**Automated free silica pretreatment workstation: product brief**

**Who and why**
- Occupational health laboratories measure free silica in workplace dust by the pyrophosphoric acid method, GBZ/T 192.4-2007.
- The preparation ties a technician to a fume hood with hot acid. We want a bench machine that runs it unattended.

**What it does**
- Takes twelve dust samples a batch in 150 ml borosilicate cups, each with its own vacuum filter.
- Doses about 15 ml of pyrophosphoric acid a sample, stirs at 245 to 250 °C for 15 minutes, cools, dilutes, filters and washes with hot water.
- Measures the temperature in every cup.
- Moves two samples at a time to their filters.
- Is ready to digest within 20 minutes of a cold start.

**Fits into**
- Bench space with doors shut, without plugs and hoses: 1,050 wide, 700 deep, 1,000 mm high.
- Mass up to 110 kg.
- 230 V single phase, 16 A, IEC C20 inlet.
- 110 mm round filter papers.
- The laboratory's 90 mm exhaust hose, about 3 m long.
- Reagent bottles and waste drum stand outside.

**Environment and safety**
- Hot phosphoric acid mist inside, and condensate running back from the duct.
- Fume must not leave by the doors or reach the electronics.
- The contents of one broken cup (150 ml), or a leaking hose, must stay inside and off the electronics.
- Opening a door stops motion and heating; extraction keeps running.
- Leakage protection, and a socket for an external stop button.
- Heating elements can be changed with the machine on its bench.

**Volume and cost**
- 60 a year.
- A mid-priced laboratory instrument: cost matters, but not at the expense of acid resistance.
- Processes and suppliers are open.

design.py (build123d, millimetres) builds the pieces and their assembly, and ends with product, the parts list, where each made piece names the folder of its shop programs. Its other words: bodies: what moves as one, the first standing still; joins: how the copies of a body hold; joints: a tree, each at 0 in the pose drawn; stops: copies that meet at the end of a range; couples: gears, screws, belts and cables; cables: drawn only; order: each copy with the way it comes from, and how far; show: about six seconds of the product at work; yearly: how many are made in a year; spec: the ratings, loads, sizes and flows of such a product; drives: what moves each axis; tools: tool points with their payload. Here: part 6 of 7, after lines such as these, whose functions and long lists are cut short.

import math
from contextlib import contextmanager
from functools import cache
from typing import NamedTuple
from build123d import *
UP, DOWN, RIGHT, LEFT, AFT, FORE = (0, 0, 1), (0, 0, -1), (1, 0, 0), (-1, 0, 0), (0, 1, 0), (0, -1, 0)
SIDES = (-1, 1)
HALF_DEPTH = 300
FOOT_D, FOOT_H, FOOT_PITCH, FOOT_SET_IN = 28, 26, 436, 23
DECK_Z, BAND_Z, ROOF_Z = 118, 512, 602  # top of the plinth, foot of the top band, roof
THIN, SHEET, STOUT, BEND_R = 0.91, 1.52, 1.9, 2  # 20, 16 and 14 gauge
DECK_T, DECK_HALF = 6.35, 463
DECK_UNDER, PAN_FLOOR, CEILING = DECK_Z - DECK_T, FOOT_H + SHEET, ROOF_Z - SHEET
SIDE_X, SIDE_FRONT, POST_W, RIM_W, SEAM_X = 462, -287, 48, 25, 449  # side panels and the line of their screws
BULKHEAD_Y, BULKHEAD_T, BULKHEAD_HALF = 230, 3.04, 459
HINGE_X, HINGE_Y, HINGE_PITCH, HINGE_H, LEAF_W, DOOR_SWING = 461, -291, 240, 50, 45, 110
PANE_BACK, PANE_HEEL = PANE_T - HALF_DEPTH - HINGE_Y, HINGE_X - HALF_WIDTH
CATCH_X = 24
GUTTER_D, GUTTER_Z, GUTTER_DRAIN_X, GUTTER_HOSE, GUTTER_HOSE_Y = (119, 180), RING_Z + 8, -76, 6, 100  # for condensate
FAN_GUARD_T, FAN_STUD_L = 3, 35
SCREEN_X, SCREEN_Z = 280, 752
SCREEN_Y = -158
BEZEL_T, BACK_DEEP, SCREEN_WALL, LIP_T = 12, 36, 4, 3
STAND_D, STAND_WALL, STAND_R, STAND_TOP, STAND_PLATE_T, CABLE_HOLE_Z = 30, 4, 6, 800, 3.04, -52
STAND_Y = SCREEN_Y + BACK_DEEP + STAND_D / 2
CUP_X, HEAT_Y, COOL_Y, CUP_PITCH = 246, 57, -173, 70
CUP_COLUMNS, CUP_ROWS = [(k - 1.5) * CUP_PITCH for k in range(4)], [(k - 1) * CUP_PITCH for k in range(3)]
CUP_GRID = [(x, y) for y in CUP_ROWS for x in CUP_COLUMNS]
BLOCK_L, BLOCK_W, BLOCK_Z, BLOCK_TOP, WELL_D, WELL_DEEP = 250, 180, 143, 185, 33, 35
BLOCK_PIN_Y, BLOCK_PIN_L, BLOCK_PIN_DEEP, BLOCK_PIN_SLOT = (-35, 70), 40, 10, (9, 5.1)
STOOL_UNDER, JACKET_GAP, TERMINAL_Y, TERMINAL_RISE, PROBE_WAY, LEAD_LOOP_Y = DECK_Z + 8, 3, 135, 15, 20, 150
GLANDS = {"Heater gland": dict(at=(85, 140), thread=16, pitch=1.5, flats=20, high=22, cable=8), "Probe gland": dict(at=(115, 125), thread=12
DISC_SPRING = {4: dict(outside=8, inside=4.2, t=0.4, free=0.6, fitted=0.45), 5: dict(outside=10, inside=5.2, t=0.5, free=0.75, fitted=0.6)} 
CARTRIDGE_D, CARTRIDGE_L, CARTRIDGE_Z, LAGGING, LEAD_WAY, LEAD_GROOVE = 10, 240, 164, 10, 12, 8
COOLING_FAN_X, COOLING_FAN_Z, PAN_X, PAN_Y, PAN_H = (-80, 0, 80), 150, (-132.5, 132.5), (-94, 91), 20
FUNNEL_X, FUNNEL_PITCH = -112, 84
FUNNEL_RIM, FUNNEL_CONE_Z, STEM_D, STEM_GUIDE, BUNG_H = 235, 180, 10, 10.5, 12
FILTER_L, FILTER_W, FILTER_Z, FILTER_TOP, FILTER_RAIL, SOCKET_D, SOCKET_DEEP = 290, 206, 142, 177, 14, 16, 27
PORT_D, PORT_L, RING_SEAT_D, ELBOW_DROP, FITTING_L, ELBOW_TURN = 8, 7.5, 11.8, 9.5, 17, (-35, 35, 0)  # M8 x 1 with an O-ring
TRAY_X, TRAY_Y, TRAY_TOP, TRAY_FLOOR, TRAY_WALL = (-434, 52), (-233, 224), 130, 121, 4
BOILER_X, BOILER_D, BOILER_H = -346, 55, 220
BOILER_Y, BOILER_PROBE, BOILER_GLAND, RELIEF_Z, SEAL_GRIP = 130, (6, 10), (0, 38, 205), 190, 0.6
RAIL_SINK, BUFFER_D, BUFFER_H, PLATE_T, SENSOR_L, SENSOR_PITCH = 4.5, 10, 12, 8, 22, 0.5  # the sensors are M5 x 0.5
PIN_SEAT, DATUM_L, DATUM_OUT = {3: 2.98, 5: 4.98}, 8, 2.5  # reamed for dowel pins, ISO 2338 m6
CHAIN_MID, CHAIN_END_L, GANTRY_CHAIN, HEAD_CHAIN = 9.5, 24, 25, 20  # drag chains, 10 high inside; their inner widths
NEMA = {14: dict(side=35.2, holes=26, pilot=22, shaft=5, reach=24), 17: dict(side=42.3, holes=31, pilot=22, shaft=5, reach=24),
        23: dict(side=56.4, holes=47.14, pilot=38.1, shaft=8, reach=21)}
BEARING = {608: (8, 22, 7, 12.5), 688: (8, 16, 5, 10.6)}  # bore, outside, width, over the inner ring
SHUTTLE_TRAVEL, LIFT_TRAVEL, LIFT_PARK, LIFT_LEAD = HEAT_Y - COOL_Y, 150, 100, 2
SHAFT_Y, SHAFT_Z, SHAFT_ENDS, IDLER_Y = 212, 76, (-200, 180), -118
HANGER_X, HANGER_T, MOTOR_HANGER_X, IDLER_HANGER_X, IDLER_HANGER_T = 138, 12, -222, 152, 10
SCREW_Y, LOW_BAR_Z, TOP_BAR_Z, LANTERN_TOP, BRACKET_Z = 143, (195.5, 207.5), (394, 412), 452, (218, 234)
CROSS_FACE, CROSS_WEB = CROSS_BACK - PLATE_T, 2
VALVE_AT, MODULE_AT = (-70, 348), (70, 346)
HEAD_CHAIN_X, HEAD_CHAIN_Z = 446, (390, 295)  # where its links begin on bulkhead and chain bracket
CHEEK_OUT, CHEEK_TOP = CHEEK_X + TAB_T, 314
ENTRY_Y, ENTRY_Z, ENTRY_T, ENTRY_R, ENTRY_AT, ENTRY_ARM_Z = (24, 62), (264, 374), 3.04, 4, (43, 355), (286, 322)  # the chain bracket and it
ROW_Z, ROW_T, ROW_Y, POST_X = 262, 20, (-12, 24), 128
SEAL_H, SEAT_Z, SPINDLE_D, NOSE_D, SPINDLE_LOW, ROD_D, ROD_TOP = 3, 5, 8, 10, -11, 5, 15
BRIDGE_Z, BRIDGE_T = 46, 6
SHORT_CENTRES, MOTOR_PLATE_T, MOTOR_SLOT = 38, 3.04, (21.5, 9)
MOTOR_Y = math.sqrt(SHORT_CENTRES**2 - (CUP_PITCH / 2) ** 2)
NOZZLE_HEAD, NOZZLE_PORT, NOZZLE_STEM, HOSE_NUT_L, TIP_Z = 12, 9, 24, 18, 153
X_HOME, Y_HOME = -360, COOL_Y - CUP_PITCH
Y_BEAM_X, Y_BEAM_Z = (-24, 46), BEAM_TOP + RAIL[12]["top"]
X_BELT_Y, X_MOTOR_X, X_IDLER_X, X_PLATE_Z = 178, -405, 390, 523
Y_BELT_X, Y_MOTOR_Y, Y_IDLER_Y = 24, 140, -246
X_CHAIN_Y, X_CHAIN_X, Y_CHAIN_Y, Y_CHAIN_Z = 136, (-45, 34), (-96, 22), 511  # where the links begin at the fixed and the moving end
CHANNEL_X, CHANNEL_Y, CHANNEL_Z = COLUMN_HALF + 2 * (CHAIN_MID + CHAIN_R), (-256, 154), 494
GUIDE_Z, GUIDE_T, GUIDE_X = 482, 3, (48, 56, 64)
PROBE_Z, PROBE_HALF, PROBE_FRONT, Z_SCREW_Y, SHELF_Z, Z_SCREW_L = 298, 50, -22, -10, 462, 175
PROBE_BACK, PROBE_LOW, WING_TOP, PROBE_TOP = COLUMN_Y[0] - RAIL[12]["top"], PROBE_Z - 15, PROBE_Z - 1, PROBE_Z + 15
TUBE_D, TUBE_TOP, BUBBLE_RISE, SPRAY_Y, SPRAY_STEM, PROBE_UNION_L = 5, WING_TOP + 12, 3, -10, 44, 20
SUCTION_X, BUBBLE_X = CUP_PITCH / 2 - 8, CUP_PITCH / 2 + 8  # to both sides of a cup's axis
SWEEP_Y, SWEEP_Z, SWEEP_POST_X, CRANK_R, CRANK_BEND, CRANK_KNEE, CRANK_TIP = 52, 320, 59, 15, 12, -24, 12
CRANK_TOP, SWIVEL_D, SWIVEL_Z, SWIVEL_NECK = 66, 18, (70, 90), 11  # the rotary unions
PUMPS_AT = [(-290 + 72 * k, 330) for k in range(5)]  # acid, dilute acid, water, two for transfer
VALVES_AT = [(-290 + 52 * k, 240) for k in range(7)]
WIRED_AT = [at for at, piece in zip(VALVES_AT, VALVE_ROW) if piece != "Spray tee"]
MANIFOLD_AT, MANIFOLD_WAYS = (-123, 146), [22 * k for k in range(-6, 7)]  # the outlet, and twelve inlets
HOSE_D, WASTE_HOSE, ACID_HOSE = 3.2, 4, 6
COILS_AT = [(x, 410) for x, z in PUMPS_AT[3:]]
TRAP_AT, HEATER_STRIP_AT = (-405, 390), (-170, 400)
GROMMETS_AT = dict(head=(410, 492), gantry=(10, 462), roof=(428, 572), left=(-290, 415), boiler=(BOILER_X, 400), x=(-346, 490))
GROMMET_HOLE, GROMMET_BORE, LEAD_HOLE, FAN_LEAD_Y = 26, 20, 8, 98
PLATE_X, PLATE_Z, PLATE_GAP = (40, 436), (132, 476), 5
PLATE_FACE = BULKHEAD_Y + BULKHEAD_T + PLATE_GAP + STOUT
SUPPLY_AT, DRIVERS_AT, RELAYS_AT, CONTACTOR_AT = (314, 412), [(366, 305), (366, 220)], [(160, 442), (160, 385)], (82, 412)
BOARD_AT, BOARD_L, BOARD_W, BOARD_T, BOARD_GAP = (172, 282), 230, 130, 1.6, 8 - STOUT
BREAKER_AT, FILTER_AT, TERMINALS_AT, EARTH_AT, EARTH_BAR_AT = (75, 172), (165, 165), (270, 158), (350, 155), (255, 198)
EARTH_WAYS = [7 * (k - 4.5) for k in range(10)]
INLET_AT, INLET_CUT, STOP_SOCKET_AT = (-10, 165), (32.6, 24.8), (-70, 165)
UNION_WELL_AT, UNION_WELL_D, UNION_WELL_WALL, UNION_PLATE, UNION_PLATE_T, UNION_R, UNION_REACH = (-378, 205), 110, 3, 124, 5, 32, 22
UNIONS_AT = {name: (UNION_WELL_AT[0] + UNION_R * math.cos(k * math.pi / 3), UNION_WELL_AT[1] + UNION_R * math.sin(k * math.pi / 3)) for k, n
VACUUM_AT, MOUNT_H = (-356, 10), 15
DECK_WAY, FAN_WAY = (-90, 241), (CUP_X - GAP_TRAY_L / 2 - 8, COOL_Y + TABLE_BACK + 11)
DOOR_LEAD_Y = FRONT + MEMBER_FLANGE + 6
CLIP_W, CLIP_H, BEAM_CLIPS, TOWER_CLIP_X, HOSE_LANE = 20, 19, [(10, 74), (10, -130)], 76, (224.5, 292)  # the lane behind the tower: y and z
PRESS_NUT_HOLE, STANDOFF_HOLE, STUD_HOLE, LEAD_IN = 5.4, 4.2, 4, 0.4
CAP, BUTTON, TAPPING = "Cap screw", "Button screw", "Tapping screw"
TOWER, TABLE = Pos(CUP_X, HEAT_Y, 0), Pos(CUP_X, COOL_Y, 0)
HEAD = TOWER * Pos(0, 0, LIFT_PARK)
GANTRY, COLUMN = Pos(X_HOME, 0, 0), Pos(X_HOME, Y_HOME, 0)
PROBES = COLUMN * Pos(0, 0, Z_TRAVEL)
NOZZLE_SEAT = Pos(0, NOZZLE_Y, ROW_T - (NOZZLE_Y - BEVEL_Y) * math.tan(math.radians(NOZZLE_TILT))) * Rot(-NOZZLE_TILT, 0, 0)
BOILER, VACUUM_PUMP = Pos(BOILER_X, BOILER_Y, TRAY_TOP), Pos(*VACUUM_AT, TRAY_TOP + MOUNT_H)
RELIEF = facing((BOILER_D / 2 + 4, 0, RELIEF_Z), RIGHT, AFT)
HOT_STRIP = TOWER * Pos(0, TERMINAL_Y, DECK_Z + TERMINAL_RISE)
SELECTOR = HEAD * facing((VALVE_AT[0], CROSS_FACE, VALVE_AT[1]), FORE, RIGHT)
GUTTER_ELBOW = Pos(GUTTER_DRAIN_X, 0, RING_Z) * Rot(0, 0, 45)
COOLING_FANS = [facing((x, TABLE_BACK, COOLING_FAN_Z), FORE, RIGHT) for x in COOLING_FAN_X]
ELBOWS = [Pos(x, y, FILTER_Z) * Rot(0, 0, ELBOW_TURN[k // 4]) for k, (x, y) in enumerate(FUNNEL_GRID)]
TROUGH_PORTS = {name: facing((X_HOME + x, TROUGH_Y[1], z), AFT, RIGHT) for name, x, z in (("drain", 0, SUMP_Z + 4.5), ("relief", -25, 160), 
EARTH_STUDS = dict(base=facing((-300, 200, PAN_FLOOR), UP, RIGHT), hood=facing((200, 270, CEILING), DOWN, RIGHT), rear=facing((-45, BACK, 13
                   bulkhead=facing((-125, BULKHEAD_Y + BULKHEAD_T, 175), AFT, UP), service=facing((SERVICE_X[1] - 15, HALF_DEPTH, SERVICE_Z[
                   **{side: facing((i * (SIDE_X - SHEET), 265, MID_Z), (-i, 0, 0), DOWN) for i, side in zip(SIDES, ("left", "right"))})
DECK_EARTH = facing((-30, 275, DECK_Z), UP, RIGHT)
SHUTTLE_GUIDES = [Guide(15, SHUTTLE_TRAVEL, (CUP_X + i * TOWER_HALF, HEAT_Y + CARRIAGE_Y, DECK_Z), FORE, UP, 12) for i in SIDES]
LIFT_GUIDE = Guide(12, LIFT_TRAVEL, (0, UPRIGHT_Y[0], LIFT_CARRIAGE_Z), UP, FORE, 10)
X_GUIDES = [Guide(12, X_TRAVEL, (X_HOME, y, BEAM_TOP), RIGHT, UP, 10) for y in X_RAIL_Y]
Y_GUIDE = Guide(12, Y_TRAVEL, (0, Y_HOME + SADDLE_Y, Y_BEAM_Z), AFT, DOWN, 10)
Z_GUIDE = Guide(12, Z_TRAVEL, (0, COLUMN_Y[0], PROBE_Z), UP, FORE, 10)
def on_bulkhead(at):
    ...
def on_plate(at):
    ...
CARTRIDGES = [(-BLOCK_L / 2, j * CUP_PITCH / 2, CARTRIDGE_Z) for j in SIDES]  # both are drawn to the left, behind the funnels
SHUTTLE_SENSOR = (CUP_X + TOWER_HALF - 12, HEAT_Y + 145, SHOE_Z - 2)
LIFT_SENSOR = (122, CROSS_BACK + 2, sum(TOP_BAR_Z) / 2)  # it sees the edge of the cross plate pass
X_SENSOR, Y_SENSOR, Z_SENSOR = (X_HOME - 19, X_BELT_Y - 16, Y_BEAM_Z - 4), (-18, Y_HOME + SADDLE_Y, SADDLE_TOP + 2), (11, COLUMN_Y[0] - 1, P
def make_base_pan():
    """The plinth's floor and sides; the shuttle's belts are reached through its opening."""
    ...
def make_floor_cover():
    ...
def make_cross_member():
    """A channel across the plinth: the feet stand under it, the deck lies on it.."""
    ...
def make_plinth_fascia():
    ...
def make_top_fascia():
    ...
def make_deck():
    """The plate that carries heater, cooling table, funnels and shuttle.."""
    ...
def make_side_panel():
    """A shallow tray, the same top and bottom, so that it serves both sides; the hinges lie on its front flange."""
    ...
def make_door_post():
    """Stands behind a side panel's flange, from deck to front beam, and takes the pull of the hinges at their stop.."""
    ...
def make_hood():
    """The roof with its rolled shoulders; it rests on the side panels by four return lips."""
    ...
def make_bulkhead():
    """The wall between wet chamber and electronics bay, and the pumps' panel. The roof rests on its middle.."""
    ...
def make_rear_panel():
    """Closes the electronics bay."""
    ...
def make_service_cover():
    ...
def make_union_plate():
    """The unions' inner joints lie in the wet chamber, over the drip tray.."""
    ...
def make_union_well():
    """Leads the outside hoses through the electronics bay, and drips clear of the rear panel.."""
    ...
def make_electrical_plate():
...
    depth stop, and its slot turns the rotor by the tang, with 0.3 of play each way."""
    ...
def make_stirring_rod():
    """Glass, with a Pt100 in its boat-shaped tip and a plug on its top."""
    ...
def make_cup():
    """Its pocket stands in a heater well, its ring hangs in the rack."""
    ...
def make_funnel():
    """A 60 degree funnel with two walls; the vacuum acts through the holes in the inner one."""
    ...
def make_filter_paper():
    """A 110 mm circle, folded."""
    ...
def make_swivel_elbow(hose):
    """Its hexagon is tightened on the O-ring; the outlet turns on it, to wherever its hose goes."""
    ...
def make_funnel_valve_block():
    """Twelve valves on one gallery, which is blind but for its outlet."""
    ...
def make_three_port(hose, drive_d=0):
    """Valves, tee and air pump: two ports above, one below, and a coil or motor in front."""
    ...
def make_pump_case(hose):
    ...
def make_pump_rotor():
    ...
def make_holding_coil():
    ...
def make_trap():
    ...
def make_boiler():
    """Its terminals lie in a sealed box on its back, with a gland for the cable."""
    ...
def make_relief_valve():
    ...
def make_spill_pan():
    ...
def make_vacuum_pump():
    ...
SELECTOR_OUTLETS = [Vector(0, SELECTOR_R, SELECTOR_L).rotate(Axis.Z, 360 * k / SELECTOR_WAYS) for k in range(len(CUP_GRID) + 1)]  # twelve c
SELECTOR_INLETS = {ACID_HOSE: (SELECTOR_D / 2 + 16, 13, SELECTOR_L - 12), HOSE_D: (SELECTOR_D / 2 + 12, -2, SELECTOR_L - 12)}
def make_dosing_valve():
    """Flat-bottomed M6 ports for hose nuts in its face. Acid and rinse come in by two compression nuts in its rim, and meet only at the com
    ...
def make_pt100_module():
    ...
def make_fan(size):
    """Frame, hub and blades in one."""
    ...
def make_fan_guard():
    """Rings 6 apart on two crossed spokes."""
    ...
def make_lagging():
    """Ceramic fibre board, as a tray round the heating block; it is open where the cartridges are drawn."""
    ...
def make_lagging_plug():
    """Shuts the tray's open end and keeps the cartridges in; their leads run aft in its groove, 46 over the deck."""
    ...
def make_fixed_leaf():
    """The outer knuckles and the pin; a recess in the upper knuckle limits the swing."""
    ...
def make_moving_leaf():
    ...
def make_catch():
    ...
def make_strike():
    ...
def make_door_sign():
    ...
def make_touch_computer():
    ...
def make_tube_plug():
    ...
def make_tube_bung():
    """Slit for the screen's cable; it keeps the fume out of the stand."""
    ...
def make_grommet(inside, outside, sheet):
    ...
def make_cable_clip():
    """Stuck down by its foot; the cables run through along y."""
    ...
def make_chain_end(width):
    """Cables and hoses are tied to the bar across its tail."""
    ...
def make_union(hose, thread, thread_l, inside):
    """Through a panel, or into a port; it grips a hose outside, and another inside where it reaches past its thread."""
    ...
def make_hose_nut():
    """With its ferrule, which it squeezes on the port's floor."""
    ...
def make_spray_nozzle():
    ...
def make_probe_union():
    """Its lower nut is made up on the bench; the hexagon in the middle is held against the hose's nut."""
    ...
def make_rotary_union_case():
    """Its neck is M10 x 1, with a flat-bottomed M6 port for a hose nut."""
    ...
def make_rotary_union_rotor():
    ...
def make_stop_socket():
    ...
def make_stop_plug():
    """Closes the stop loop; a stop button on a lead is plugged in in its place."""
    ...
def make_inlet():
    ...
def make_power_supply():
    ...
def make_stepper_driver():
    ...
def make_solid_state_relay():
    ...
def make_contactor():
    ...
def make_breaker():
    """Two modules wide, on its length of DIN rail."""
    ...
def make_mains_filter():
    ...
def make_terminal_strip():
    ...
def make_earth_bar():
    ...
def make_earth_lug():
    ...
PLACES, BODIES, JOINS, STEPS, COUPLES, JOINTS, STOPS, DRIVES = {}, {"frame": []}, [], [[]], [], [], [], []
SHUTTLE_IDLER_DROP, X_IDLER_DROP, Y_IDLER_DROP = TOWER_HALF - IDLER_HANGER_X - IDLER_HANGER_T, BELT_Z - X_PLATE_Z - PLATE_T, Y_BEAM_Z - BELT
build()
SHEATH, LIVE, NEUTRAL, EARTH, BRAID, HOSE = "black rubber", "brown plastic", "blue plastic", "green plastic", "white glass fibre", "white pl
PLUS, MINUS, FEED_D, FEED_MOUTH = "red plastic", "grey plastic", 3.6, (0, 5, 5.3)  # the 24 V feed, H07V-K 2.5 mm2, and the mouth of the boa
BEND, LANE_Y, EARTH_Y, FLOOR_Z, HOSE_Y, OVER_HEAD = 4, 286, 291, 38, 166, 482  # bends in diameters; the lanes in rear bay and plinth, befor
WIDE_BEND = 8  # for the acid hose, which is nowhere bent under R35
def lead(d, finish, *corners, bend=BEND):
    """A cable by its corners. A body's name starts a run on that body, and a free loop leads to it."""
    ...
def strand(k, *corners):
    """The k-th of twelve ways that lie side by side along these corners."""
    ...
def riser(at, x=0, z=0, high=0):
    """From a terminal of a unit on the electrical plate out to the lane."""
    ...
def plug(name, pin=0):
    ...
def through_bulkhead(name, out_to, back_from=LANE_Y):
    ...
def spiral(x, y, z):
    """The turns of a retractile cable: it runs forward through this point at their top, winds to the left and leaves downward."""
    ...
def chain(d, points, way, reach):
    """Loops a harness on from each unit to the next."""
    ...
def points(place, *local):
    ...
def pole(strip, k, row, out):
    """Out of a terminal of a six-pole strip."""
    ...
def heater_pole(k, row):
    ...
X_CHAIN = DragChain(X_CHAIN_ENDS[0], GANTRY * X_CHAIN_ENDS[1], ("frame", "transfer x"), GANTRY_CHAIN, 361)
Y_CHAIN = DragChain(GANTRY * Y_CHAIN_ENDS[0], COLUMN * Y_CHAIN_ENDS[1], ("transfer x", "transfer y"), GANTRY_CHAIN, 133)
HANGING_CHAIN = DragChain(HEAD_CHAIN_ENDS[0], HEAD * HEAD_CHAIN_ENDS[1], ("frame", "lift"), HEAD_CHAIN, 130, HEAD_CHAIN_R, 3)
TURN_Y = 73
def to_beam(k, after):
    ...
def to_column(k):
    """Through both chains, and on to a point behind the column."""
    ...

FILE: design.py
def into_head(across, inward, before, y, z):
    """Through the hanging chain, and through the head's grommet at y and z from its middle."""
    (eye,) = points(HEAD, (CHEEK_OUT + ENTRY_T / 2, ENTRY_AT[0] + y, ENTRY_AT[1] + z))
    way = HANGING_CHAIN.lane(across, inward, before, ENTRY_AT[1] + z - HEAD_CHAIN_Z[1])
    return [*way, eye + (eye - way[-1]).normalized() * 32]


def to_plinth(u, v):
    x, y = DECK_WAY[0] + u, DECK_WAY[1] + v
    return [(x, LANE_Y, 270), (x, y, 215), (x, y, FLOOR_Z)]


def from_floor(x, y, z):
    return [(x, y, FLOOR_Z), (x, y, z)]


def wire_mains():
    """Live and neutral, 1.5 mm2 each; the first and second pole of the terminal strip are bridged to the third and fourth."""
    (x, z), (u, w) = INLET_AT, CONTACTOR_AT
    top, foot = BREAKER_AT[1] + 41, BREAKER_AT[1] - 41
    for i, core in zip(SIDES, (LIVE, NEUTRAL)):
        way, over, tab = BREAKER_AT[0] + 9 * i, top + 27 + 2 * i, u + 9 - 9 * i
        lead(3, core, (x + 6.5 * i, 269, z - 4), (x + 6.5 * i, 250, z - 4), (x + 6.5 * i, 250, over), (30, 276, over), (way, 276, over), (way, 276, top))
        lead(3, core, (way, 266 - 2 * i, foot), (way, 266 - 2 * i, foot - 9.4), (115, 266 - 2 * i, foot - 9.4), (FILTER_AT[0] - 20 + 2 * i, LANE_Y, foot + 4), *riser(FILTER_AT, 2 * i - 20, 7 * i, 30)[::-1])
        lead(3, core, *riser(FILTER_AT, 20, 7 * i, 30), *riser(TERMINALS_AT, 6 * i - 24, -5, 12)[::-1])
        terminal = riser(SUPPLY_AT, -99, 4.75 * i - 33.25, 17)
        lead(3, core, *riser(TERMINALS_AT, 6 * i - 24, 5, 12), (TERMINALS_AT[0] + 6 * i - 24, LANE_Y, terminal[1][2]), *terminal[::-1])
        lead(3, core, *riser(TERMINALS_AT, 6 * i, 5, 12), (TERMINALS_AT[0] + 6 * i, LANE_Y, 360 - 2 * i), (tab, 281, 360 - 2 * i), (tab, 281, w - 9.4))
    live, neutral = [[(tab, 281, w + 9.4), (tab, 281, over)] for tab, over in ((u + 18, RELAYS_AT[0][1] + 13), (u, 470))]
    lead(3, LIVE, *live, *riser(RELAYS_AT[0], -24, 13, 20)[::-1])
    lead(3, LIVE, *live, (RELAYS_AT[1][0] - 24, LANE_Y, 440), *riser(RELAYS_AT[1], -24, 13, 20)[::-1])
    lead(3, LIVE, *riser(RELAYS_AT[0], 24, 13, 20), (-100, LANE_Y, 440), *heater_pole(5, -1)[::-1])
    lead(3, LIVE, *riser(RELAYS_AT[1], 24, 13, 20), (130, LANE_Y, 372), (0, LANE_Y, 372), *heater_pole(0, -1)[::-1])
    for k in (1, 4):
        lead(3, NEUTRAL, *neutral, (40, LANE_Y, 470), *heater_pole(k, -1)[::-1])


def wire_heaters():
    """On the heaters' strip: live, neutral, two bridged earths, neutral, live. On the ceramic block: earth, live, neutral, and both again behind the cut-out."""
    (gland,), back, rise = points(BOILER, BOILER_GLAND), BLOCK_W / 2 + DISC_SPRING[4]["fitted"], CARTRIDGE_Z - HOT_STRIP.position.Z
    lead(7, SHEATH, *heater_pole(1, 1), *through_bulkhead("boiler", gland.Y), gland)
    mains, probe = points(TOWER, *[(*g["at"], DECK_Z + g["high"]) for g in GLANDS.values()])
    lead(8, SHEATH, *heater_pole(4, 1), (DECK_WAY[0], LANE_Y, 320), *to_plinth(0, 4.5), *from_floor(*mains))
    for k, core in enumerate((EARTH, LIVE, NEUTRAL)):
        start, end = mains + (0, 2.5 * (k - 1), 0), pole(HOT_STRIP, k, 1, rise + 12 - 3 * k)
        lead(2.5, core, start, (start.X, start.Y, end[1].Z), *end[::-1])
    for k, x, z, out in ((0, -CUP_PITCH, 0, 10), (1, -4, 4, 14), (2, -4, -4, 14), (4, 4, -4, 14), (5, 4, 4, 14)):
        (tail,), end = points(TOWER, (x, back + out, CARTRIDGE_Z + z)), pole(HOT_STRIP, k, -1, rise + z)
        lead(3, BRAID, tail, *end[::-1])
    for (x, y, z), out in zip(CARTRIDGES, (6.8, 6.4)):
        for k, w in ((4, z - 1.5), (5, z + 1.5)):
            end = pole(HOT_STRIP, k, 1, rise + w - z)
            lead(2, BRAID, *points(TOWER, (x, y, w), (x - out, y, w), (x - out, LEAD_LOOP_Y - y / 20, w), (0, LEAD_LOOP_Y - y / 20, w)), *end[::-1])
    lead(3, SHEATH, *plug("probes", -4), *to_plinth(-2, -5), *from_floor(probe.X, probe.Y, CARTRIDGE_Z), (CUP_X + CUP_PITCH, probe.Y, CARTRIDGE_Z),
         *points(TOWER, (CUP_PITCH, back + 10, CARTRIDGE_Z)))


def wire_earth():
    """From the inlet to the lug on the electrical plate, on to the earth bar, and from there to each piece of metal."""
    def to_lug(place):
        return [(place * Pos(x, 0, 3)).position for x in (45, 16)]

    def from_bar(k, z):
        x = EARTH_BAR_AT[0] + EARTH_WAYS[k]
        return [(x, PLATE_FACE + 6, EARTH_BAR_AT[1]), (x, EARTH_Y, EARTH_BAR_AT[1]), (x, EARTH_Y, z)]

    (x, z), plate = INLET_AT, on_plate(EARTH_AT) * Pos(12, 0, 5)
    lug = [(plate.position.X, 268, EARTH_AT[1]), plate.position]
    lead(3, EARTH, (x, 269, z + 4), (x, 254, z + 4), (22, 268, z + 4), (22, 268, 126), (lug[0][0], 268, 126), *lug)
    lead(3, EARTH, (x - 2, 269, z + 4), (x - 2, 252, z + 4), (x + 26, 252, 137), *to_lug(EARTH_STUDS["rear"]))
    lead(3, EARTH, *from_bar(9, 175), *lug)
    for k, i, side, lane in ((8, 1, "right", 222), (4, -1, "left", 270)):
        lead(3, EARTH, *from_bar(k, lane), (i * 440, EARTH_Y, lane), *to_lug(EARTH_STUDS[side]))
    lead(3, EARTH, *from_bar(7, SUPPLY_AT[1] - 19), *riser(SUPPLY_AT, -99, -19, 17)[::-1])
    lead(3, EARTH, *from_bar(6, 550), (EARTH_BAR_AT[0] + 25, 270, CEILING - 3), *to_lug(EARTH_STUDS["hood"]))
    lead(3, EARTH, *from_bar(5, 380), (0, LANE_Y, 390), *heater_pole(3, -1)[::-1])
    lead(3, EARTH, *from_bar(3, 226), (EARTH_STUDS["bulkhead"].position.X, EARTH_Y, 226), *to_lug(EARTH_STUDS["bulkhead"]))
    lead(3, EARTH, *from_bar(2, 124), (45, EARTH_Y, 124), *to_lug(DECK_EARTH))
    lead(3, EARTH, *from_bar(1, 274), *to_plinth(6.5, -1), (-200, 200, FLOOR_Z), *to_lug(EARTH_STUDS["base"]))
    lead(3, EARTH, *from_bar(0, 400), (300, EARTH_Y, 400), (300, EARTH_Y, EARTH_STUDS["service"].position.Z), *to_lug(EARTH_STUDS["service"]))  # with slack to set the cover down


def wire_rear_bay():
    for i, core, z in zip(SIDES, (PLUS, MINUS), (28.5, 0)):
        mouth, y = Vector(plug("supply", 2.54 * i)[0]) + FEED_MOUTH, LANE_Y + 2 * i
        over = mouth + (0, 0, 12)
        lead(FEED_D, core, *riser(SUPPLY_AT, -99, z, 17), (over.X, y, 385 + z), (over.X, y, over.Z), over, mouth)
    for name, at in zip(("lift", "shuttle"), DRIVERS_AT):
        lead(5, SHEATH, *plug(name), *riser(at, -30, 31, 22)[::-1])
    x, z = CONTACTOR_AT
    lead(3, SHEATH, *plug("heaters", -4), (x - 18, 281, 370), (x - 18, 281, z - 9.4))
    for at, pin in zip(RELAYS_AT, (0, 4)):
        lead(3, SHEATH, *plug("heaters", pin), (118, LANE_Y, 356 + pin), *riser(at, -24, -13, 20)[::-1])
    x, z = STOP_SOCKET_AT
    lead(3, SHEATH, (x, HALF_DEPTH - 14, z), (x, 262, z), (x, 262, plug("stop")[1][2]), (20, LANE_Y, plug("stop")[1][2]), *plug("stop")[::-1])
    pumps, valves = [(x, BULKHEAD_Y + 48, z) for x, z in PUMPS_AT], [(x, BULKHEAD_Y, z) for x, z in WIRED_AT]
    lead(4, SHEATH, *plug("pumps"), (PUMPS_AT[-1][0] + 12, 293, plug("pumps")[1][2]), (PUMPS_AT[-1][0] + 12, 293, PUMPS_AT[-1][1]), Vector(pumps[-1]) + (12, 0, 0))
    chain(4, pumps, AFT, 15)
    lead(3, SHEATH, *plug("panel"), (VALVES_AT[-1][0] + 1.5, LANE_Y, VALVES_AT[-1][1]), Vector(valves[-1]) + (1.5, 0, 0))
    chain(3, valves, AFT, 22)
    x, z = MANIFOLD_AT
    lead(6, SHEATH, *plug("funnels"), (x, LANE_Y, 210), (x, LANE_Y, z), (x, BULKHEAD_Y, z))
    way = [(GROMMETS_AT["roof"][0], LANE_Y, 520), *through_bulkhead("roof", 200)]
    up, hole = ROOF_Z - 16, SCREEN_Z + CABLE_HOLE_Z
    lead(5, SHEATH, *plug("screen"), (plug("screen")[1][0], LANE_Y, 520), *strand(4, *way), (GROMMETS_AT["roof"][0], FAN_LEAD_Y + 6, up), (SCREEN_X, FAN_LEAD_Y + 6, up),
         (SCREEN_X, STAND_Y + 2, up), (SCREEN_X, STAND_Y + 2, hole), (SCREEN_X, SCREEN_Y + BACK_DEEP - SCREEN_WALL - 4, hole))
    lead(2.5, SHEATH, *plug("exhaust"), (plug("exhaust")[1][0], LANE_Y, 524), *strand(2, *way), (GROMMETS_AT["roof"][0] - 6, FAN_LEAD_Y, up + 4), (0, FAN_LEAD_Y, up + 4), (0, 60, up + 4))
    probe, motor_x = (BOILER_X + BOILER_PROBE[0], BOILER_Y + BOILER_PROBE[1]), VACUUM_AT[0] - 30
    for k, d, start, grommet, *end in ((4, 4, plug("x"), "x", (X_MOTOR_X + 21.2, X_BELT_Y, 490)),
                                       (0, 2.5, plug("homes", 8), "x", (*X_SENSOR[:2], 475), (*X_SENSOR[:2], X_SENSOR[2] - SENSOR_L)),
                                       (6, 2.5, plug("probes"), "left", (*probe, 400), (*probe, TRAY_TOP + BOILER_H + 10)),
                                       (1, 2.5, plug("probes", 4), "left", (TRAP_AT[0], 190, 425), (TRAP_AT[0], 190, TRAP_AT[1] + 11)),
                                       (4, 4, plug("plinth", -4), "left", (-300, 90, 300), (motor_x, VACUUM_AT[1], 235), (motor_x, VACUUM_AT[1], TRAY_TOP + MOUNT_H + 58))):
        lead(d, SHEATH, *start, *strand(k, (20, LANE_Y, 385), *through_bulkhead(grommet, X_BELT_Y)), *end)


def wire_plinth():
    way = to_plinth(-6, -2)
    lead(4, SHEATH, *riser(DRIVERS_AT[1], 30, 31, 22), *way[:2], (*way[1][:2], SHAFT_Z), (DECK_WAY[0] + 10, SHAFT_Y, SHAFT_Z),
         (CUP_X + MOTOR_HANGER_X - HANGER_T / 2 - 56, SHAFT_Y, SHAFT_Z))
    fans = [(TABLE * place).position for place in COOLING_FANS]
    lead(2.5, SHEATH, *plug("plinth", 4), *to_plinth(-6.5, 2.5), *from_floor(*FAN_WAY, COOLING_FAN_Z), (fans[0].X - 4, FAN_WAY[1], COOLING_FAN_Z), fans[0] - (4, 0, 0))
    chain(2.5, fans, AFT, 11)
    x, y, z = SHUTTLE_SENSOR
    lead(2.5, SHEATH, *plug("homes", -8), *to_plinth(1, -5), (0, 170, FLOOR_Z), *from_floor(x - 2, y - 14, 85), (x, y, 99), (x, y, z - SENSOR_L))
    for i in SIDES:
        lead(2.5, SHEATH, *plug("doors", 2.5 * i), *to_plinth(1.5 * i, -2), *from_floor(i * CATCH_X, DOOR_LEAD_Y, DECK_Z + 10), (i * CATCH_X, HINGE_Y + PANE_BACK + 18, DECK_Z + 10))


def wire_head():
    x, z = GROMMETS_AT["head"]
    way, clip, top = through_bulkhead("head", HEAT_Y + SCREW_Y), TOP_BAR_Z[1] + 10, LANTERN_TOP + 34
    to_tower = [way[0], *spiral(*way[1]), "shuttle", *points(TOWER, *[(TOWER_CLIP_X + u, SCREW_Y, clip) for u in (10, -24)])]
    lead(4, SHEATH, *riser(DRIVERS_AT[0], 30, 31, 22), *strand(1, *to_tower), *points(TOWER, (TOWER_CLIP_X - 28, SCREW_Y, top), (NEMA[23]["side"] / 2, SCREW_Y, top)))
    u, v, w = LIFT_SENSOR
    behind = BULKHEAD_Y - HEAT_Y - 3
    lead(2.5, SHEATH, *plug("homes", -4), *strand(8, (plug("homes")[1][0], LANE_Y, z), *to_tower),
         *points(TOWER, (TOWER_CLIP_X - 20, behind, clip + 18), (u, behind, clip + 18), (u, behind, w), (u, v + SENSOR_L, w)), bend=5)
    module = (HEAD * Pos(MODULE_AT[0], CROSS_FACE, MODULE_AT[1])).position
    inside, inlet = into_head(-0.5, 0, 45, 3.5, -4), module + (24, -CHAIN_MID, 0)
    lead(6, SHEATH, *plug("head"), (plug("head")[1][0], LANE_Y, z), *strand(5, *way), *inside, (inside[-1].X, inlet.Y, inlet.Z), inlet, bend=WIDE_BEND)
    units = [[(CUP_X + u, HEAT_Y + v + MOTOR_Y, w) for u, w in ((34, OVER_HEAD), (34, OVER_HEAD - 20), (14, OVER_HEAD - 20))] for v in CUP_ROWS[::-1]]
    for k, end in enumerate([*units, points(SELECTOR, (0, OVER_HEAD - module.Z, 25), (0, 21, 25))]):
        lead(3, SHEATH, "lift", module + (8 * k - 14, -9, 21), (module.X + 8 * k - 14, module.Y - 9, OVER_HEAD), *end)
    for k, (u, v) in enumerate(CUP_GRID):
        ring, lane = Vector(CUP_X + u, HEAT_Y + v, ROW_Z + LIFT_PARK + BRIDGE_Z + BRIDGE_T + 18), module.X + 3 * k - 16.5
        aside_by, rise = ((35, 20), (-35, 20), (-10, 44))[CUP_ROWS.index(v)]
        lead(1.5, SHEATH, "lift", ring, ring + (0, 0, rise), ring + (0, aside_by, rise), (lane, ring.Y + aside_by, ring.Z + rise), (lane, module.Y - 22, ring.Z + rise), (lane, module.Y - 22, module.Z - 4))


def wire_gantry():
    def round_channel(k, z):
        """Out of the channel's rear end, to the top of the Y beam."""
        way = to_beam(k, 36)
        return [*way, (way[-1].X, CHANNEL_Y[1] + 9, way[-1].Z), (way[-1].X, CHANNEL_Y[1] + 9, z)]

    x, z = X_CHAIN_X[1] + 36, Y_BEAM_Z + PLATE_T + 10
    low = z - 6  # under the exhaust fan
    (u, v, w), (front, rear) = Y_SENSOR, BEAM_CLIPS[::-1]
    y_motor = round_channel(10, z + 6) + points(GANTRY, (x, Y_MOTOR_Y - 5, z + 6), (Y_BELT_X + 21.2, Y_MOTOR_Y - 5, z + 6))
    y_sensor = round_channel(11, z) + points(GANTRY, (x, 110, z), (rear[0], rear[1] + 25, low), (front[0], front[1] - 20, low), (u, v + 24, z + 8), (u, v, z + 8), (u, v, w + SENSOR_L))
    u, v, w = Z_SENSOR
    z_motor = to_column(8) + points(COLUMN, (26, TURN_Y, SHELF_Z), (42, 20, SHELF_Z), (42, Z_SCREW_Y, GUIDE_Z), (21.2, Z_SCREW_Y, GUIDE_Z))
    sweep_motor = to_column(9) + points(COLUMN, (26, TURN_Y, 470), (-8, SWEEP_Y + 4, 435), (-8, SWEEP_Y + 4, SWEEP_Z + BRIDGE_Z + BRIDGE_T + 34))
    z_sensor = to_column(11) + points(COLUMN, (26, TURN_Y, 475), (u, TURN_Y, w), (u, v + SENSOR_L, w))
    for k, d, start, way in ((8, 4, plug("y"), y_motor), (0, 2.5, plug("homes"), y_sensor), (4, 4, plug("z"), z_motor), (5, 4, plug("sweep"), sweep_motor), (2, 2.5, plug("homes", 4), z_sensor)):
        lead(d, SHEATH, *start, *strand(k, (start[1][0], LANE_Y + 4, 365), (GROMMETS_AT["gantry"][0], LANE_Y + 4, 385), *through_bulkhead("gantry", 205)), *way)


def from_port(x, z, up, out=HOSE_Y, y=BULKHEAD_Y - 12):
    """From an upright port on the pump panel out to the lane before it."""
    return [(x, y, z), (x, y, z + up), (x, out, z + up)]


def hose(*corners, d=HOSE_D, bend=BEND):
    lead(d, HOSE, *corners, bend=bend)


def pump(k, i):
    return from_port(PUMPS_AT[k][0] + i * 14, PUMPS_AT[k][1] + 32, 16 if k else 22, HOSE_Y + 4 * i, BULKHEAD_Y - 14)


def valve(k, i):
    """A port of a unit in the valves' row; 0 is the common one, below."""
    x, z = VALVES_AT[k]
    return from_port(x + i * 6, z + 21, 16) if i else from_port(x, z - 21, -14)


def union(name, out=HOSE_Y + 2):
    x, z = UNIONS_AT[name]
    return [(x, BULKHEAD_Y - UNION_REACH, z), (x, out, z)]


def to_trough(name, x, out):
    """Along the drip tray, and into a port of the trough."""
    port = points(TROUGH_PORTS[name], (0, 0, out), (0, 0, FITTING_L))
    return [(x, 70, TRAY_FLOOR + 4), (x, port[0].Y, TRAY_FLOOR + 4), *port]

def lay_reagent_hoses():
    """The acid, 0.5 Pa s, has a 6 x 4 hose of its own to the selector, with no valve in it: 15 ml/min take 1.3 bar. Dilute acid or hot water
    is chosen by the first panel valve, and sent to selector or sprays by the second. At each change the selector is purged into the trough.
    Every hose is PFA, and ends in a compression port or ferrule of its size."""
    def to_head(rise, x, way):
        """Behind the tower, and up at x to the chain."""
        y, low = HOSE_LANE[0], HOSE_LANE[1] + rise
        return [(-15, HOSE_Y, low), (45, y, low), (x, y, low), (x, y, way[0].Z), *way]

    inlets = {d: points(SELECTOR, (x + 80, y, z), (x, y, z)) for d, (x, y, z) in SELECTOR_INLETS.items()}
    outlets = points(SELECTOR, *[port + (0, 0, HOSE_NUT_L - NOZZLE_PORT) for port in SELECTOR_OUTLETS])
    suction, delivery, over = Vector(pump(0, -1)[0]), Vector(pump(0, 1)[0]), Vector(0, 0, 40)
    hose(*union("acid", HOSE_Y + 6), (-285, 143, UNIONS_AT["acid"][1]), Vector(-285, 143, suction.Z) + over, suction + over, suction, d=ACID_HOSE, bend=WIDE_BEND)
    hose(delivery, delivery + over, Vector(-170, HOSE_Y - 12, delivery.Z) + over, (-110, HOSE_Y - 12, HOSE_LANE[1] + 5),
         *to_head(5, 376, into_head(6.2, 0, 65, 3, 4)), *inlets[ACID_HOSE], d=ACID_HOSE, bend=WIDE_BEND)
    for k, name in ((1, "dilute"), (2, "water")):
        hose(*union(name), (*pump(k, -1)[2][:2], UNIONS_AT[name][1]), *pump(k, -1)[::-1])
    hose(*pump(1, 1), *valve(1, 1)[::-1])
    hose(*pump(2, 1), *points(BOILER, (76, 0, 25), (BOILER_D / 2 + 14, 0, 25)))
    spout = points(BOILER, (0, 0, BOILER_H + 14), (0, 0, BOILER_H + 30))
    hose(*spout, (valve(1, -1)[2][0], BOILER_Y, spout[1].Z), *valve(1, -1)[::-1])
    hose(*points(BOILER * RELIEF, (0, 0, 2 * FITTING_L), (0, 0, 2 * FITTING_L + 22)), (-280, 110, 160), *to_trough("relief", -280, 58), d=WASTE_HOSE)
    hose(*valve(1, 0), *valve(2, 0)[::-1])
    hose(*valve(2, 1), *valve(3, 0)[::-1])
    hose(*valve(2, -1), *to_head(-1, 393, into_head(-6.5, 2, 65, -3, -4)), *inlets[HOSE_D])
    purge, lane = outlets.pop(), HEAT_Y - 12  # the hoses cross the head between the front and the middle motor
    hose(*to_trough("purge", -268, 64)[::-1], (-268, 140, 170), (-40, 140, 170), *to_head(-5, 397, into_head(-6.5, -2, 65, -4, 4)),
         (CUP_X + 50, lane, purge.Z), (purge.X, lane, purge.Z), purge)
    for port, (u, v) in zip(outlets, sorted(CUP_GRID)):
        row, outer = CUP_ROWS.index(v), abs(u) > CUP_PITCH
        nut, above = points(HEAD * Pos(u, v, ROW_Z) * NOZZLE_SEAT, *[(0, 0, NOZZLE_HEAD - NOZZLE_PORT + HOSE_NUT_L + out) for out in (0, 35.5 if outer else 39)])
        x, y = nut.X + (14 if u > CUP_COLUMNS[0] else -14) * bool(row), lane - 3.4 * row
        hose("lift", port, (port.X, y, port.Z), (x, y, above.Z), above, nut)


def lay_transfer_hoses():
    """Each transfer pump has one port open to the air. It draws a sample into its coil, and drives it through its valve to an outlet's rotary union.
    The air pump bubbles; a tee feeds both sprays."""
    def to_probe(i, guide_x, x, y, z, riser_at):
        """Through the guide, and in a hanging loop to the probe bar."""
        fixed = points(COLUMN, (25, TURN_Y, GUIDE_Z), (i * guide_x, TURN_Y, GUIDE_Z), (i * guide_x, 16, GUIDE_Z), (i * (54 + guide_x / 3), 36, GUIDE_Z - 70))
        u, v = i * riser_at[0], riser_at[1]
        return [*fixed, "transfer z", *points(PROBES, (u, v + 16, WING_TOP - 44), (u, v, WING_TOP - 44), (u, v, z + 16), (i * x, y, z + 16), (i * x, y, z))]

    lanes, top = iter(range(8)), TUBE_TOP + PROBE_UNION_L
    for k, i, (u, z) in zip((4, 5), SIDES, COILS_AT):
        hose(*pump(k - 1, 1)[:2], (u + 14, BULKHEAD_Y - 14, z - 23))
        hose((u, 190, z - 27), (u, 190, z - 45), (u, HOSE_Y - 6, z - 70), (valve(k, 0)[2][0], HOSE_Y - 6, 240), *valve(k, 0)[::-1])
        outlet = points(COLUMN, (25, TURN_Y, 470), *[(i * FUNNEL_PITCH / 2, SWEEP_Y, w) for w in (455, SWEEP_Z + SWIVEL_Z[1] + SWIVEL_NECK + HOSE_NUT_L - NOZZLE_PORT)])
        for start, end in ((valve(k, -1), to_probe(i, GUIDE_X[0], SUCTION_X, 0, top, (56, 7))), (valve(k, 1), outlet),
                           (valve(3, i), to_probe(i, GUIDE_X[1], CUP_PITCH / 2, SPRAY_Y, WING_TOP + FITTING_L, (56, SPRAY_Y))),
                           (valve(6, i), to_probe(i, GUIDE_X[2], BUBBLE_X, 0, top + BUBBLE_RISE, (65, 0)))):
            way = to_column(next(lanes))
            hose(*start[:2], (start[2][0], way[0].Y, start[2][2]), (way[0].X, way[0].Y, 340), *way, *end)


def lay_waste_hoses():
    """The vacuum pump draws on the waste drum through the trap, and blows off by a union of its own into the laboratory's duct.
    The waste valve joins the drum to the trough's sump, or to the valve block, which has a hose to each funnel."""
    trap = [from_port(TRAP_AT[0] + i * 7, TRAP_AT[1] + 23, 18, HOSE_Y - 6, BULKHEAD_Y - 28) for i in SIDES]
    exhaust, intake = [points(VACUUM_PUMP, (64, j * 14, 48), (91 - 3 * j, j * 14, 48), (91 - 3 * j, 74 - 4 * j, 48)) for j in SIDES]
    outlet, *inlets = [points(on_bulkhead(MANIFOLD_AT), (x, 0, 75), (x, 0, 36)) for x in MANIFOLD_WAYS]
    ways = [[*union("vacuum", HOSE_Y - 6), *trap[0][::-1]],
            [*trap[1], (*trap[1][2][:2], 250), (trap[1][2][0], intake[2].Y, 220), *intake[::-1]],
            [*exhaust, *union("exhaust", exhaust[2].Y)[::-1]],
            [*union("waste"), *valve(0, 0)[::-1]],
            [*valve(0, -1), (-274, 150, TRAY_FLOOR + 4), *to_trough("drain", -274, 48)],
            [*valve(0, 1), *outlet]]
    elbows = [points(place, *[(0, out, -ELBOW_DROP) for out in (FITTING_L, FITTING_L + 7)]) for place in ELBOWS]
    ways += [[*elbow, (elbow[1].X, 60, elbow[1].Z), *inlet] for elbow, inlet in zip(sorted(elbows, key=lambda way: way[1].X), inlets)]
    for way in ways:
        hose(*way, d=WASTE_HOSE)


def lay_gutter_hose():
    """Soft PVC, without pressure. It falls all the way: along the ceiling, round the side panel's rim, down that panel and forward to the trough."""
    y, rim, side = GUTTER_HOSE_Y, RIM_W + 7 - SIDE_X, 12 - SIDE_X
    port = points(TROUGH_PORTS["gutter"], (0, 0, 60), (0, 0, FITTING_L))
    hose(*points(GUTTER_ELBOW, *[(0, out, -ELBOW_DROP) for out in (FITTING_L, y * math.sqrt(2))]), (rim, y, CEILING - 16), (rim, y, BAND_Z - 15), (side, y, BAND_Z - 55),
         (side, y, 200), (side, port[0].Y + 25, port[0].Z + 10), *port, d=GUTTER_HOSE, bend=6)


def lay_links():
    for links in (X_CHAIN, Y_CHAIN, HANGING_CHAIN):
        for i in SIDES:
            lead(2.5, "dark grey plastic", links.bodies[0], *links.lane(i * (links.width + 2.5) / 2, 0), bend=links.radius / 2.5)


for lay in (wire_mains, wire_heaters, wire_earth, wire_rear_bay, wire_plinth, wire_head, wire_gantry, lay_reagent_hoses, lay_transfer_hoses, lay_waste_hoses, lay_gutter_hose, lay_links):
    lay()


OVER_CUPS, OVER_FUNNELS = CUP_X - CUP_PITCH - X_HOME, FUNNEL_X + FUNNEL_PITCH - X_HOME


def copies(piece, shape):
    return [place * shape for place in PLACES[piece]]


if __name__ == "__main__":
    assembly = Compound(children=[
        *copies("Base pan", make_base_pan()),  # Base pan
        *copies("Floor cover", make_floor_cover()),  # Floor cover
        *copies("Cross member", make_cross_member()),  # Cross member
        *copies("Plinth fascia", make_plinth_fascia()),  # Plinth fascia
        *copies("Top fascia", make_top_fascia()),  # Top fascia
        *copies("Deck", make_deck()),  # Deck
        *copies("Side panel", make_side_panel()),  # Side panel
        *copies("Hood", make_hood()),  # Hood
        *copies("Bulkhead", make_bulkhead()),  # Bulkhead
        *copies("Rear panel", make_rear_panel()),  # Rear panel
        *copies("Electrical plate", make_electrical_plate()),  # Electrical plate
        *copies("Controller board", make_controller_board()),  # Controller board
        *copies("Door pane", make_door_pane()),  # Door pane
        *copies("Handle strip", make_handle_strip()),  # Handle strip
        *copies("Exhaust cone", make_exhaust_cone()),  # Exhaust cone
        *copies("Exhaust neck", make_exhaust_neck()),  # Exhaust neck
        *copies("Exhaust ring", make_exhaust_ring()),  # Exhaust ring
        *copies("Drip cap", make_drip_cap()),  # Drip cap
        *copies("Cap leg", make_cap_leg()),  # Cap leg
        *copies("Exhaust gasket", make_exhaust_gasket()),  # Exhaust gasket
        *copies("Screen bezel", make_screen_bezel()),  # Screen bezel
        *copies("Screen back", make_screen_back()),  # Screen back
        *copies("Stand tube", make_stand_tube()),  # Stand tube
        *copies("Stand flange", make_stand_flange()),  # Stand flange
        *copies("Heating block", make_heating_block()),  # Heating block
        *copies("Heater stool", make_heater_stool()),  # Heater stool
        *copies("Gap tray", make_gap_tray()),  # Gap tray
        *copies("Heater jacket", make_heater_jacket()),  # Heater jacket
        *copies("Cooling table", make_cooling_table()),  # Cooling table
        *copies("Table rim", make_table_rim()),  # Table rim
        *copies("Rack plate", make_rack_plate()),  # Rack plate
        *copies("Rack leg", make_rack_leg()),  # Rack leg
        *copies("Funnel plate", make_funnel_plate()),  # Funnel plate
        *copies("Funnel rail", make_funnel_rail()),  # Funnel rail
        *copies("Rinse trough", make_rinse_trough()),  # Rinse trough
        *copies("Shaft hanger", make_shaft_hanger()),  # Shaft hanger
        *copies("Motor hanger", make_motor_hanger()),  # Motor hanger
        *copies("Idler hanger", make_idler_hanger()),  # Idler hanger
        *copies("Belt plate", make_belt_plate()),  # Belt plate
        *copies("Shuttle foot", make_shuttle_foot()),  # Shuttle foot
        *copies("Upright", make_upright()),  # Upright
        *copies("Low bar", make_low_bar()),  # Low bar
        *copies("Top bar", make_top_bar()),  # Top bar
        *copies("Lantern", make_lantern()),  # Lantern
        *copies("Nut bracket", make_nut_bracket()),  # Nut bracket
        *copies("Cross plate", make_cross_plate()),  # Cross plate
        *copies("Row bar", make_row_bar()),  # Row bar
        *copies("Row bridge", make_row_bridge()),  # Row bridge
        *copies("Front beam", make_front_beam()),  # Front beam
        *copies("Rear beam", make_rear_beam()),  # Rear beam
        *copies("X motor plate", make_x_motor_plate()),  # X motor plate
        *copies("X idler plate", make_x_idler_plate()),  # X idler plate
        *copies("Y beam", make_y_beam()),  # Y beam
        *copies("Saddle", make_saddle()),  # Saddle
        *copies("Column", make_column()),  # Column
        *copies("Z shelf", make_z_shelf()),  # Z shelf
        *copies("Probe bar", make_probe_bar()),  # Probe bar
        *copies("Sweep bar", make_sweep_bar()),  # Sweep bar
        *copies("Sweep bridge", make_sweep_bridge()),  # Sweep bridge
        *copies("Door post", make_door_post()),  # Door post
        *copies("Cross shaft", make_cross_shaft()),  # Cross shaft
        *copies("Drive tab", make_drive_tab()),  # Drive tab
        *copies("Left lifting plate", make_left_lifting_plate()),  # Left lifting plate
        *copies("Right lifting plate", make_right_lifting_plate()),  # Right lifting plate
        *copies("Bearing spacer", make_bearing_spacer()),  # Bearing spacer
        *copies("Outlet crank", make_outlet_crank()),  # Outlet crank
        *copies("Spindle", make_spindle()),  # Spindle
        *copies("Collet", make_collet()),  # Collet
        *copies("Collet nut", make_collet_nut()),  # Collet nut
        *copies("Nozzle", make_nozzle()),  # Nozzle
        *copies("Belt clamp", make_belt_clamp()),  # Belt clamp
        *copies("Service cover", make_service_cover()),  # Service cover
        *copies("Union plate", make_union_plate()),  # Union plate
        *copies("Union well", make_union_well()),  # Union well
        *copies("Drip tray", make_drip_tray()),  # Drip tray
        *copies("Wash well", make_wash_well()),  # Wash well
        *copies("Fume shield", make_fume_shield()),  # Fume shield
        *copies("Head cover", make_head_cover()),  # Head cover
        *copies("Chain bracket", make_chain_bracket()),  # Chain bracket
        *copies("Rail guard", make_rail_guard()),  # Rail guard
        *copies("Beam skirt", make_beam_skirt()),  # Beam skirt
        *copies("Union arm", make_union_arm()),  # Union arm
        *copies("Motor plate", make_motor_plate()),  # Motor plate
        *copies("Chain shelf", make_chain_shelf()),  # Chain shelf
        *copies("Chain channel", make_chain_channel()),  # Chain channel
        *copies("Hose guide", make_hose_guide()),  # Hose guide
        *copies("Datum pin", make_dowel_pin(3, DATUM_L)),  # Datum pin
        *copies("Block pin", make_dowel_pin(5, BLOCK_PIN_L)),  # Block pin
        *copies("Keyhole stud", make_keyhole_stud()),  # Keyhole stud
        *copies("Disc spring", make_disc_spring(5)),  # Disc spring
        *copies("Hot disc spring", make_disc_spring(4)),  # Hot disc spring
        *copies("Press nut", make_press_nut()),  # Press nut
        *copies("Press stud", make_sleeve(STUD_HOLE, 0, 0, 10)),  # Press stud
        *copies("Fan stud", make_sleeve(STUD_HOLE, 0, 0, FAN_STUD_L)),  # Fan stud
        *copies("Standoff", make_sleeve(STANDOFF_HOLE, 3, 0, STOUT + BOARD_GAP)),  # Standoff
        *copies("Washer M5", make_sleeve(10, 5.3, 0, 1)),  # Washer M5
        *copies("O-ring", make_o_ring()),  # O-ring
        *copies("Insert", make_sleeve(4, 3, -4, 0)),  # Insert
        *copies("Nut M3", make_nut(3, *NUTS[3])),  # Nut M3
        *copies("Nut M4", make_nut(4, *NUTS[4])),  # Nut M4
        *copies("Nut M5", make_nut(5, *NUTS[5])),  # Nut M5
        *copies("Nut M6", make_nut(6, *NUTS[6])),  # Nut M6
        *copies("Nut M8", make_nut(8, *NUTS[8])),  # Nut M8
        *copies("Lock nut", make_nut(8, 13, 4)),  # Lock nut
        *copies("Panel nut", make_nut(10, 16, 5)),  # Panel nut
        *copies("Set screw M3x5", make_set_screw(3, 5)),  # Set screw M3x5
        *copies("Set screw M3x6", make_set_screw(3, 6)),  # Set screw M3x6
        *copies("Set screw M3x8", make_set_screw(3, 8)),  # Set screw M3x8
        *copies("Set screw M4x5", make_set_screw(4, 5)),  # Set screw M4x5
        *copies("Bearing 608 inner ring", make_inner_ring(608)),  # Bearing 608 inner ring
        *copies("Bearing 608 outer ring", make_outer_ring(608)),  # Bearing 608 outer ring
        *copies("Bearing 688 inner ring", make_inner_ring(688)),  # Bearing 688 inner ring
        *copies("Bearing 688 outer ring", make_outer_ring(688)),  # Bearing 688 outer ring
        *copies("Shuttle rail", make_rail(SHUTTLE_GUIDES[0])),  # Shuttle rail
        *copies("Shuttle carriage", make_carriage(15)),  # Shuttle carriage
        *copies("Lift rail", make_rail(LIFT_GUIDE)),  # Lift rail
        *copies("Lift carriage", make_carriage(12)),  # Lift carriage
        *copies("X rail", make_rail(X_GUIDES[0])),  # X rail
        *copies("X carriage", make_carriage(12)),  # X carriage
        *copies("Y rail", make_rail(Y_GUIDE)),  # Y rail
        *copies("Y carriage", make_carriage(12)),  # Y carriage
        *copies("Z rail", make_rail(Z_GUIDE)),  # Z rail
        *copies("Z carriage", make_carriage(12)),  # Z carriage
        *copies("Buffer", make_studded(BUFFER_D, BUFFER_H, 3, 5)),  # Buffer
        *copies("Foot", make_studded(FOOT_D, FOOT_H, 8, 14)),  # Foot
        *copies("Rubber mount", make_studded(15, MOUNT_H, 4, 6, 6)),  # Rubber mount
        *copies("Shuttle motor", make_stepper(23, 56)),  # Shuttle motor
        *copies("Shuttle motor shaft", make_motor_shaft(8, NEMA[23]["reach"], 20)),  # Shuttle motor shaft
        *copies("Lift motor", make_stepper(23, 56)),  # Lift motor
        *copies("Lift motor shaft", make_motor_shaft(8, NEMA[23]["reach"], 20)),  # Lift motor shaft
        *copies("X motor", make_stepper(17, 48)),  # X motor
        *copies("X motor shaft", make_motor_shaft(5, NEMA[17]["reach"], 20)),  # X motor shaft
        *copies("Y motor", make_stepper(17, 40)),  # Y motor
        *copies("Y motor shaft", make_motor_shaft(5, NEMA[17]["reach"], 20)),  # Y motor shaft
        *copies("Sweep motor", make_stepper(14, 34)),  # Sweep motor
        *copies("Sweep motor shaft", make_motor_shaft(5, NEMA[14]["reach"], 20)),  # Sweep motor shaft
        *copies("Z motor", make_stepper(17, 40)),  # Z motor
        *copies("Z motor screw", make_z_screw()),  # Z motor screw
        *copies("Z nut", make_z_nut()),  # Z nut
        *copies("Lift screw", make_lift_screw()),  # Lift screw
        *copies("Lift nut", make_lift_nut()),  # Lift nut
        *copies("Shuttle coupling", make_coupling(8)),  # Shuttle coupling
        *copies("Lift coupling", make_coupling(6)),  # Lift coupling
        *copies("Shuttle pulley", make_pulley(5, 8)),  # Shuttle pulley
        *copies("Gantry pulley", make_pulley(2, 5)),  # Gantry pulley
        *copies("Spindle pulley", make_twin_pulley(8)),  # Spindle pulley
        *copies("Stirring motor pulley", make_twin_pulley(6)),  # Stirring motor pulley
        *copies("Sweep motor pulley", make_twin_pulley(5)),  # Sweep motor pulley
        *copies("Shuttle idler wheel", make_idler_wheel(5)),  # Shuttle idler wheel
        *copies("Shuttle idler stud", make_idler_stud(5, SHUTTLE_IDLER_DROP, IDLER_HANGER_T)),  # Shuttle idler stud
        *copies("X idler wheel", make_idler_wheel(2)),  # X idler wheel
        *copies("X idler stud", make_idler_stud(2, X_IDLER_DROP, PLATE_T)),  # X idler stud
        *copies("Y idler wheel", make_idler_wheel(2)),  # Y idler wheel
        *copies("Y idler stud", make_idler_stud(2, Y_IDLER_DROP, PLATE_T)),  # Y idler stud
        *copies("Shuttle belt", make_belt(5, SHAFT_Y - IDLER_Y)),  # Shuttle belt
        *copies("X belt", make_belt(2, X_IDLER_X - X_MOTOR_X)),  # X belt
        *copies("Y belt", make_belt(2, Y_MOTOR_Y - Y_IDLER_Y)),  # Y belt
        *copies("Short stirrer belt", make_belt(2, SHORT_CENTRES)),  # Short stirrer belt
        *copies("Long stirrer belt", make_belt(2, CUP_PITCH)),  # Long stirrer belt
        *copies("Sweep belt", make_belt(2, FUNNEL_PITCH / 2)),  # Sweep belt
        *copies("Stirring motor", make_gear_motor()),  # Stirring motor
        *copies("Stirring motor shaft", make_motor_shaft(6, 30, 19.9)),  # Stirring motor shaft
        *copies("Lip seal", make_sleeve(BEARING[688][1], NOSE_D, 0, SEAL_H)),  # Lip seal
        *copies("Slip ring case", make_slip_ring_case()),  # Slip ring case
        *copies("Slip ring rotor", make_slip_ring_rotor()),  # Slip ring rotor
        *copies("Slip ring tail", make_slip_ring_tail()),  # Slip ring tail
        *copies("Rotary union case", make_rotary_union_case()),  # Rotary union case
        *copies("Rotary union rotor", make_rotary_union_rotor()),  # Rotary union rotor
        *copies("Union spacer", make_sleeve(9, 4.3, 0, SWIVEL_Z[1] - BRIDGE_Z - BRIDGE_T)),  # Union spacer
        *copies("Stirring rod", make_stirring_rod()),  # Stirring rod
        *copies("Bridge spacer", make_sleeve(9, 4.3, 0, BRIDGE_Z - ROW_T)),  # Bridge spacer
        *copies("Plate spacer", make_sleeve(9, 4.3, 0, PLATE_GAP)),  # Plate spacer
        *copies("Ceramic spacer", make_sleeve(12, 6.5, 0, BLOCK_Z - DECK_Z)),  # Ceramic spacer
        *copies("Terminal spacer", make_sleeve(10, 4.5, 0, TERMINAL_RISE)),  # Terminal spacer
        *copies("Heater gland", make_gland(GLANDS["Heater gland"])),  # Heater gland
        *copies("Probe gland", make_gland(GLANDS["Probe gland"])),  # Probe gland
        *copies("Ceramic terminal block", make_terminal_strip()),  # Ceramic terminal block
        *copies("Spill pan", make_spill_pan()),  # Spill pan
        *copies("Cartridge heater", make_sleeve(CARTRIDGE_D, 0, -CARTRIDGE_L - 0.8, 0)),  # Cartridge heater
        *copies("Heater cut-out", make_studded(16, 14, 4, 6)),  # Heater cut-out
        *copies("Pt100 probe", make_studded(7, 10, 4, 6)),  # Pt100 probe
        *copies("Earth post", make_studded(7, 10, 4, 6)),  # Earth post
        *copies("Lagging", make_lagging()),  # Lagging
        *copies("Lagging plug", make_lagging_plug()),  # Lagging plug
        *copies("Cooling fan", make_fan(60)),  # Cooling fan
        *copies("Exhaust fan", make_fan(120)),  # Exhaust fan
        *copies("Fan guard", make_fan_guard()),  # Fan guard
        *copies("Cup", make_cup()),  # Cup
        *copies("Funnel", make_funnel()),  # Funnel
        *copies("Filter paper", make_filter_paper()),  # Filter paper
        *copies("Funnel seal", make_sleeve(SOCKET_D + SEAL_GRIP, STEM_D - SEAL_GRIP, -BUNG_H, 0)),  # Funnel seal
        *copies("Swivel elbow", make_swivel_elbow(WASTE_HOSE)),  # Swivel elbow
        *copies("Gutter elbow", make_swivel_elbow(GUTTER_HOSE)),  # Gutter elbow
        *copies("Funnel valve block", make_funnel_valve_block()),  # Funnel valve block
        *copies("Waste valve", make_three_port(WASTE_HOSE, 22)),  # Waste valve
        *copies("Relief valve", make_relief_valve()),  # Relief valve
        *copies("Spray tee", make_three_port(HOSE_D)),  # Spray tee
        *copies("Air pump", make_three_port(HOSE_D, 23)),  # Air pump
        *copies("Spray nozzle", make_spray_nozzle()),  # Spray nozzle
        *copies("Hose nut", make_hose_nut()),  # Hose nut
        *copies("Probe union", make_probe_union()),  # Probe union
        *copies("X chain fixed end", make_chain_end(GANTRY_CHAIN)),  # X chain fixed end
        *copies("X chain moving end", make_chain_end(GANTRY_CHAIN)),  # X chain moving end
        *copies("Y chain fixed end", make_chain_end(GANTRY_CHAIN)),  # Y chain fixed end
        *copies("Y chain moving end", make_chain_end(GANTRY_CHAIN)),  # Y chain moving end
        *copies("Head chain fixed end", make_chain_end(HEAD_CHAIN)),  # Head chain fixed end
        *copies("Head chain moving end", make_chain_end(HEAD_CHAIN)),  # Head chain moving end
        *copies("Panel valve", make_three_port(HOSE_D, 20)),  # Panel valve
        *copies("Pump", make_pump_case(HOSE_D)),  # Pump
        *copies("Pump rotor", make_pump_rotor()),  # Pump rotor
        *copies("Acid pump", make_pump_case(ACID_HOSE)),  # Acid pump
        *copies("Acid pump rotor", make_pump_rotor()),  # Acid pump rotor
        *copies("Holding coil", make_holding_coil()),  # Holding coil
        *copies("Vacuum trap", make_trap()),  # Vacuum trap
        *copies("Water heater", make_boiler()),  # Water heater
        *copies("Vacuum pump", make_vacuum_pump()),  # Vacuum pump
        *copies("Dosing valve", make_dosing_valve()),  # Dosing valve
        *copies("Pt100 module", make_pt100_module()),  # Pt100 module
        *copies("Probe tube", make_sleeve(TUBE_D, 3, TIP_Z, TUBE_TOP)),  # Probe tube
        *copies("Drain fitting", make_union(WASTE_HOSE, PORT_D, PORT_L, PORT_L)),  # Drain fitting

        *copies("Reagent union", make_union(HOSE_D, 10, 12, UNION_REACH)),  # Reagent union
        *copies("Hose union", make_union(WASTE_HOSE, 10, 12, UNION_REACH)),  # Hose union
        *copies("Acid union", make_union(ACID_HOSE, 10, 12, UNION_REACH)),  # Acid union
        *copies("Home sensor", make_sleeve(5, 0, -SENSOR_L, 0)),  # Home sensor
        *copies("Grommet", make_grommet(GROMMET_BORE, GROMMET_HOLE, BULKHEAD_T)),  # Grommet
        *copies("Deck grommet", make_grommet(GROMMET_BORE, GROMMET_HOLE, DECK_T)),  # Deck grommet
        *copies("Lead grommet", make_grommet(5, LEAD_HOLE, DECK_T)),  # Lead grommet
        *copies("Cable clip", make_cable_clip()),  # Cable clip
        *copies("Fixed leaf", make_fixed_leaf()),  # Fixed leaf
        *copies("Moving leaf", make_moving_leaf()),  # Moving leaf
        *copies("Door catch", make_catch()),  # Door catch
        *copies("Strike", make_strike()),  # Strike
        *copies("Door sign", make_door_sign()),  # Door sign
        *copies("Touch computer", make_touch_computer()),  # Touch computer
        *copies("Tube plug", make_tube_plug()),  # Tube plug
        *copies("Tube bung", make_tube_bung()),  # Tube bung
        *copies("Stop socket", make_stop_socket()),  # Stop socket
        *copies("Stop plug", make_stop_plug()),  # Stop plug
        *copies("Mains inlet", make_inlet()),  # Mains inlet
        *copies("Power supply", make_power_supply()),  # Power supply
        *copies("Stepper driver", make_stepper_driver()),  # Stepper driver
        *copies("Solid state relay", make_solid_state_relay()),  # Solid state relay
        *copies("Contactor", make_contactor()),  # Contactor
        *copies("Breaker", make_breaker()),  # Breaker
        *copies("Mains filter", make_mains_filter()),  # Mains filter
        *copies("Terminal strip", make_terminal_strip()),  # Terminal strip
        *copies("Earth bar", make_earth_bar()),  # Earth bar
        *copies("Earth lug", make_earth_lug()),  # Earth lug
        *copies("Button screw M3x6", make_screw(BUTTON, 3, 6)),  # Button screw M3x6
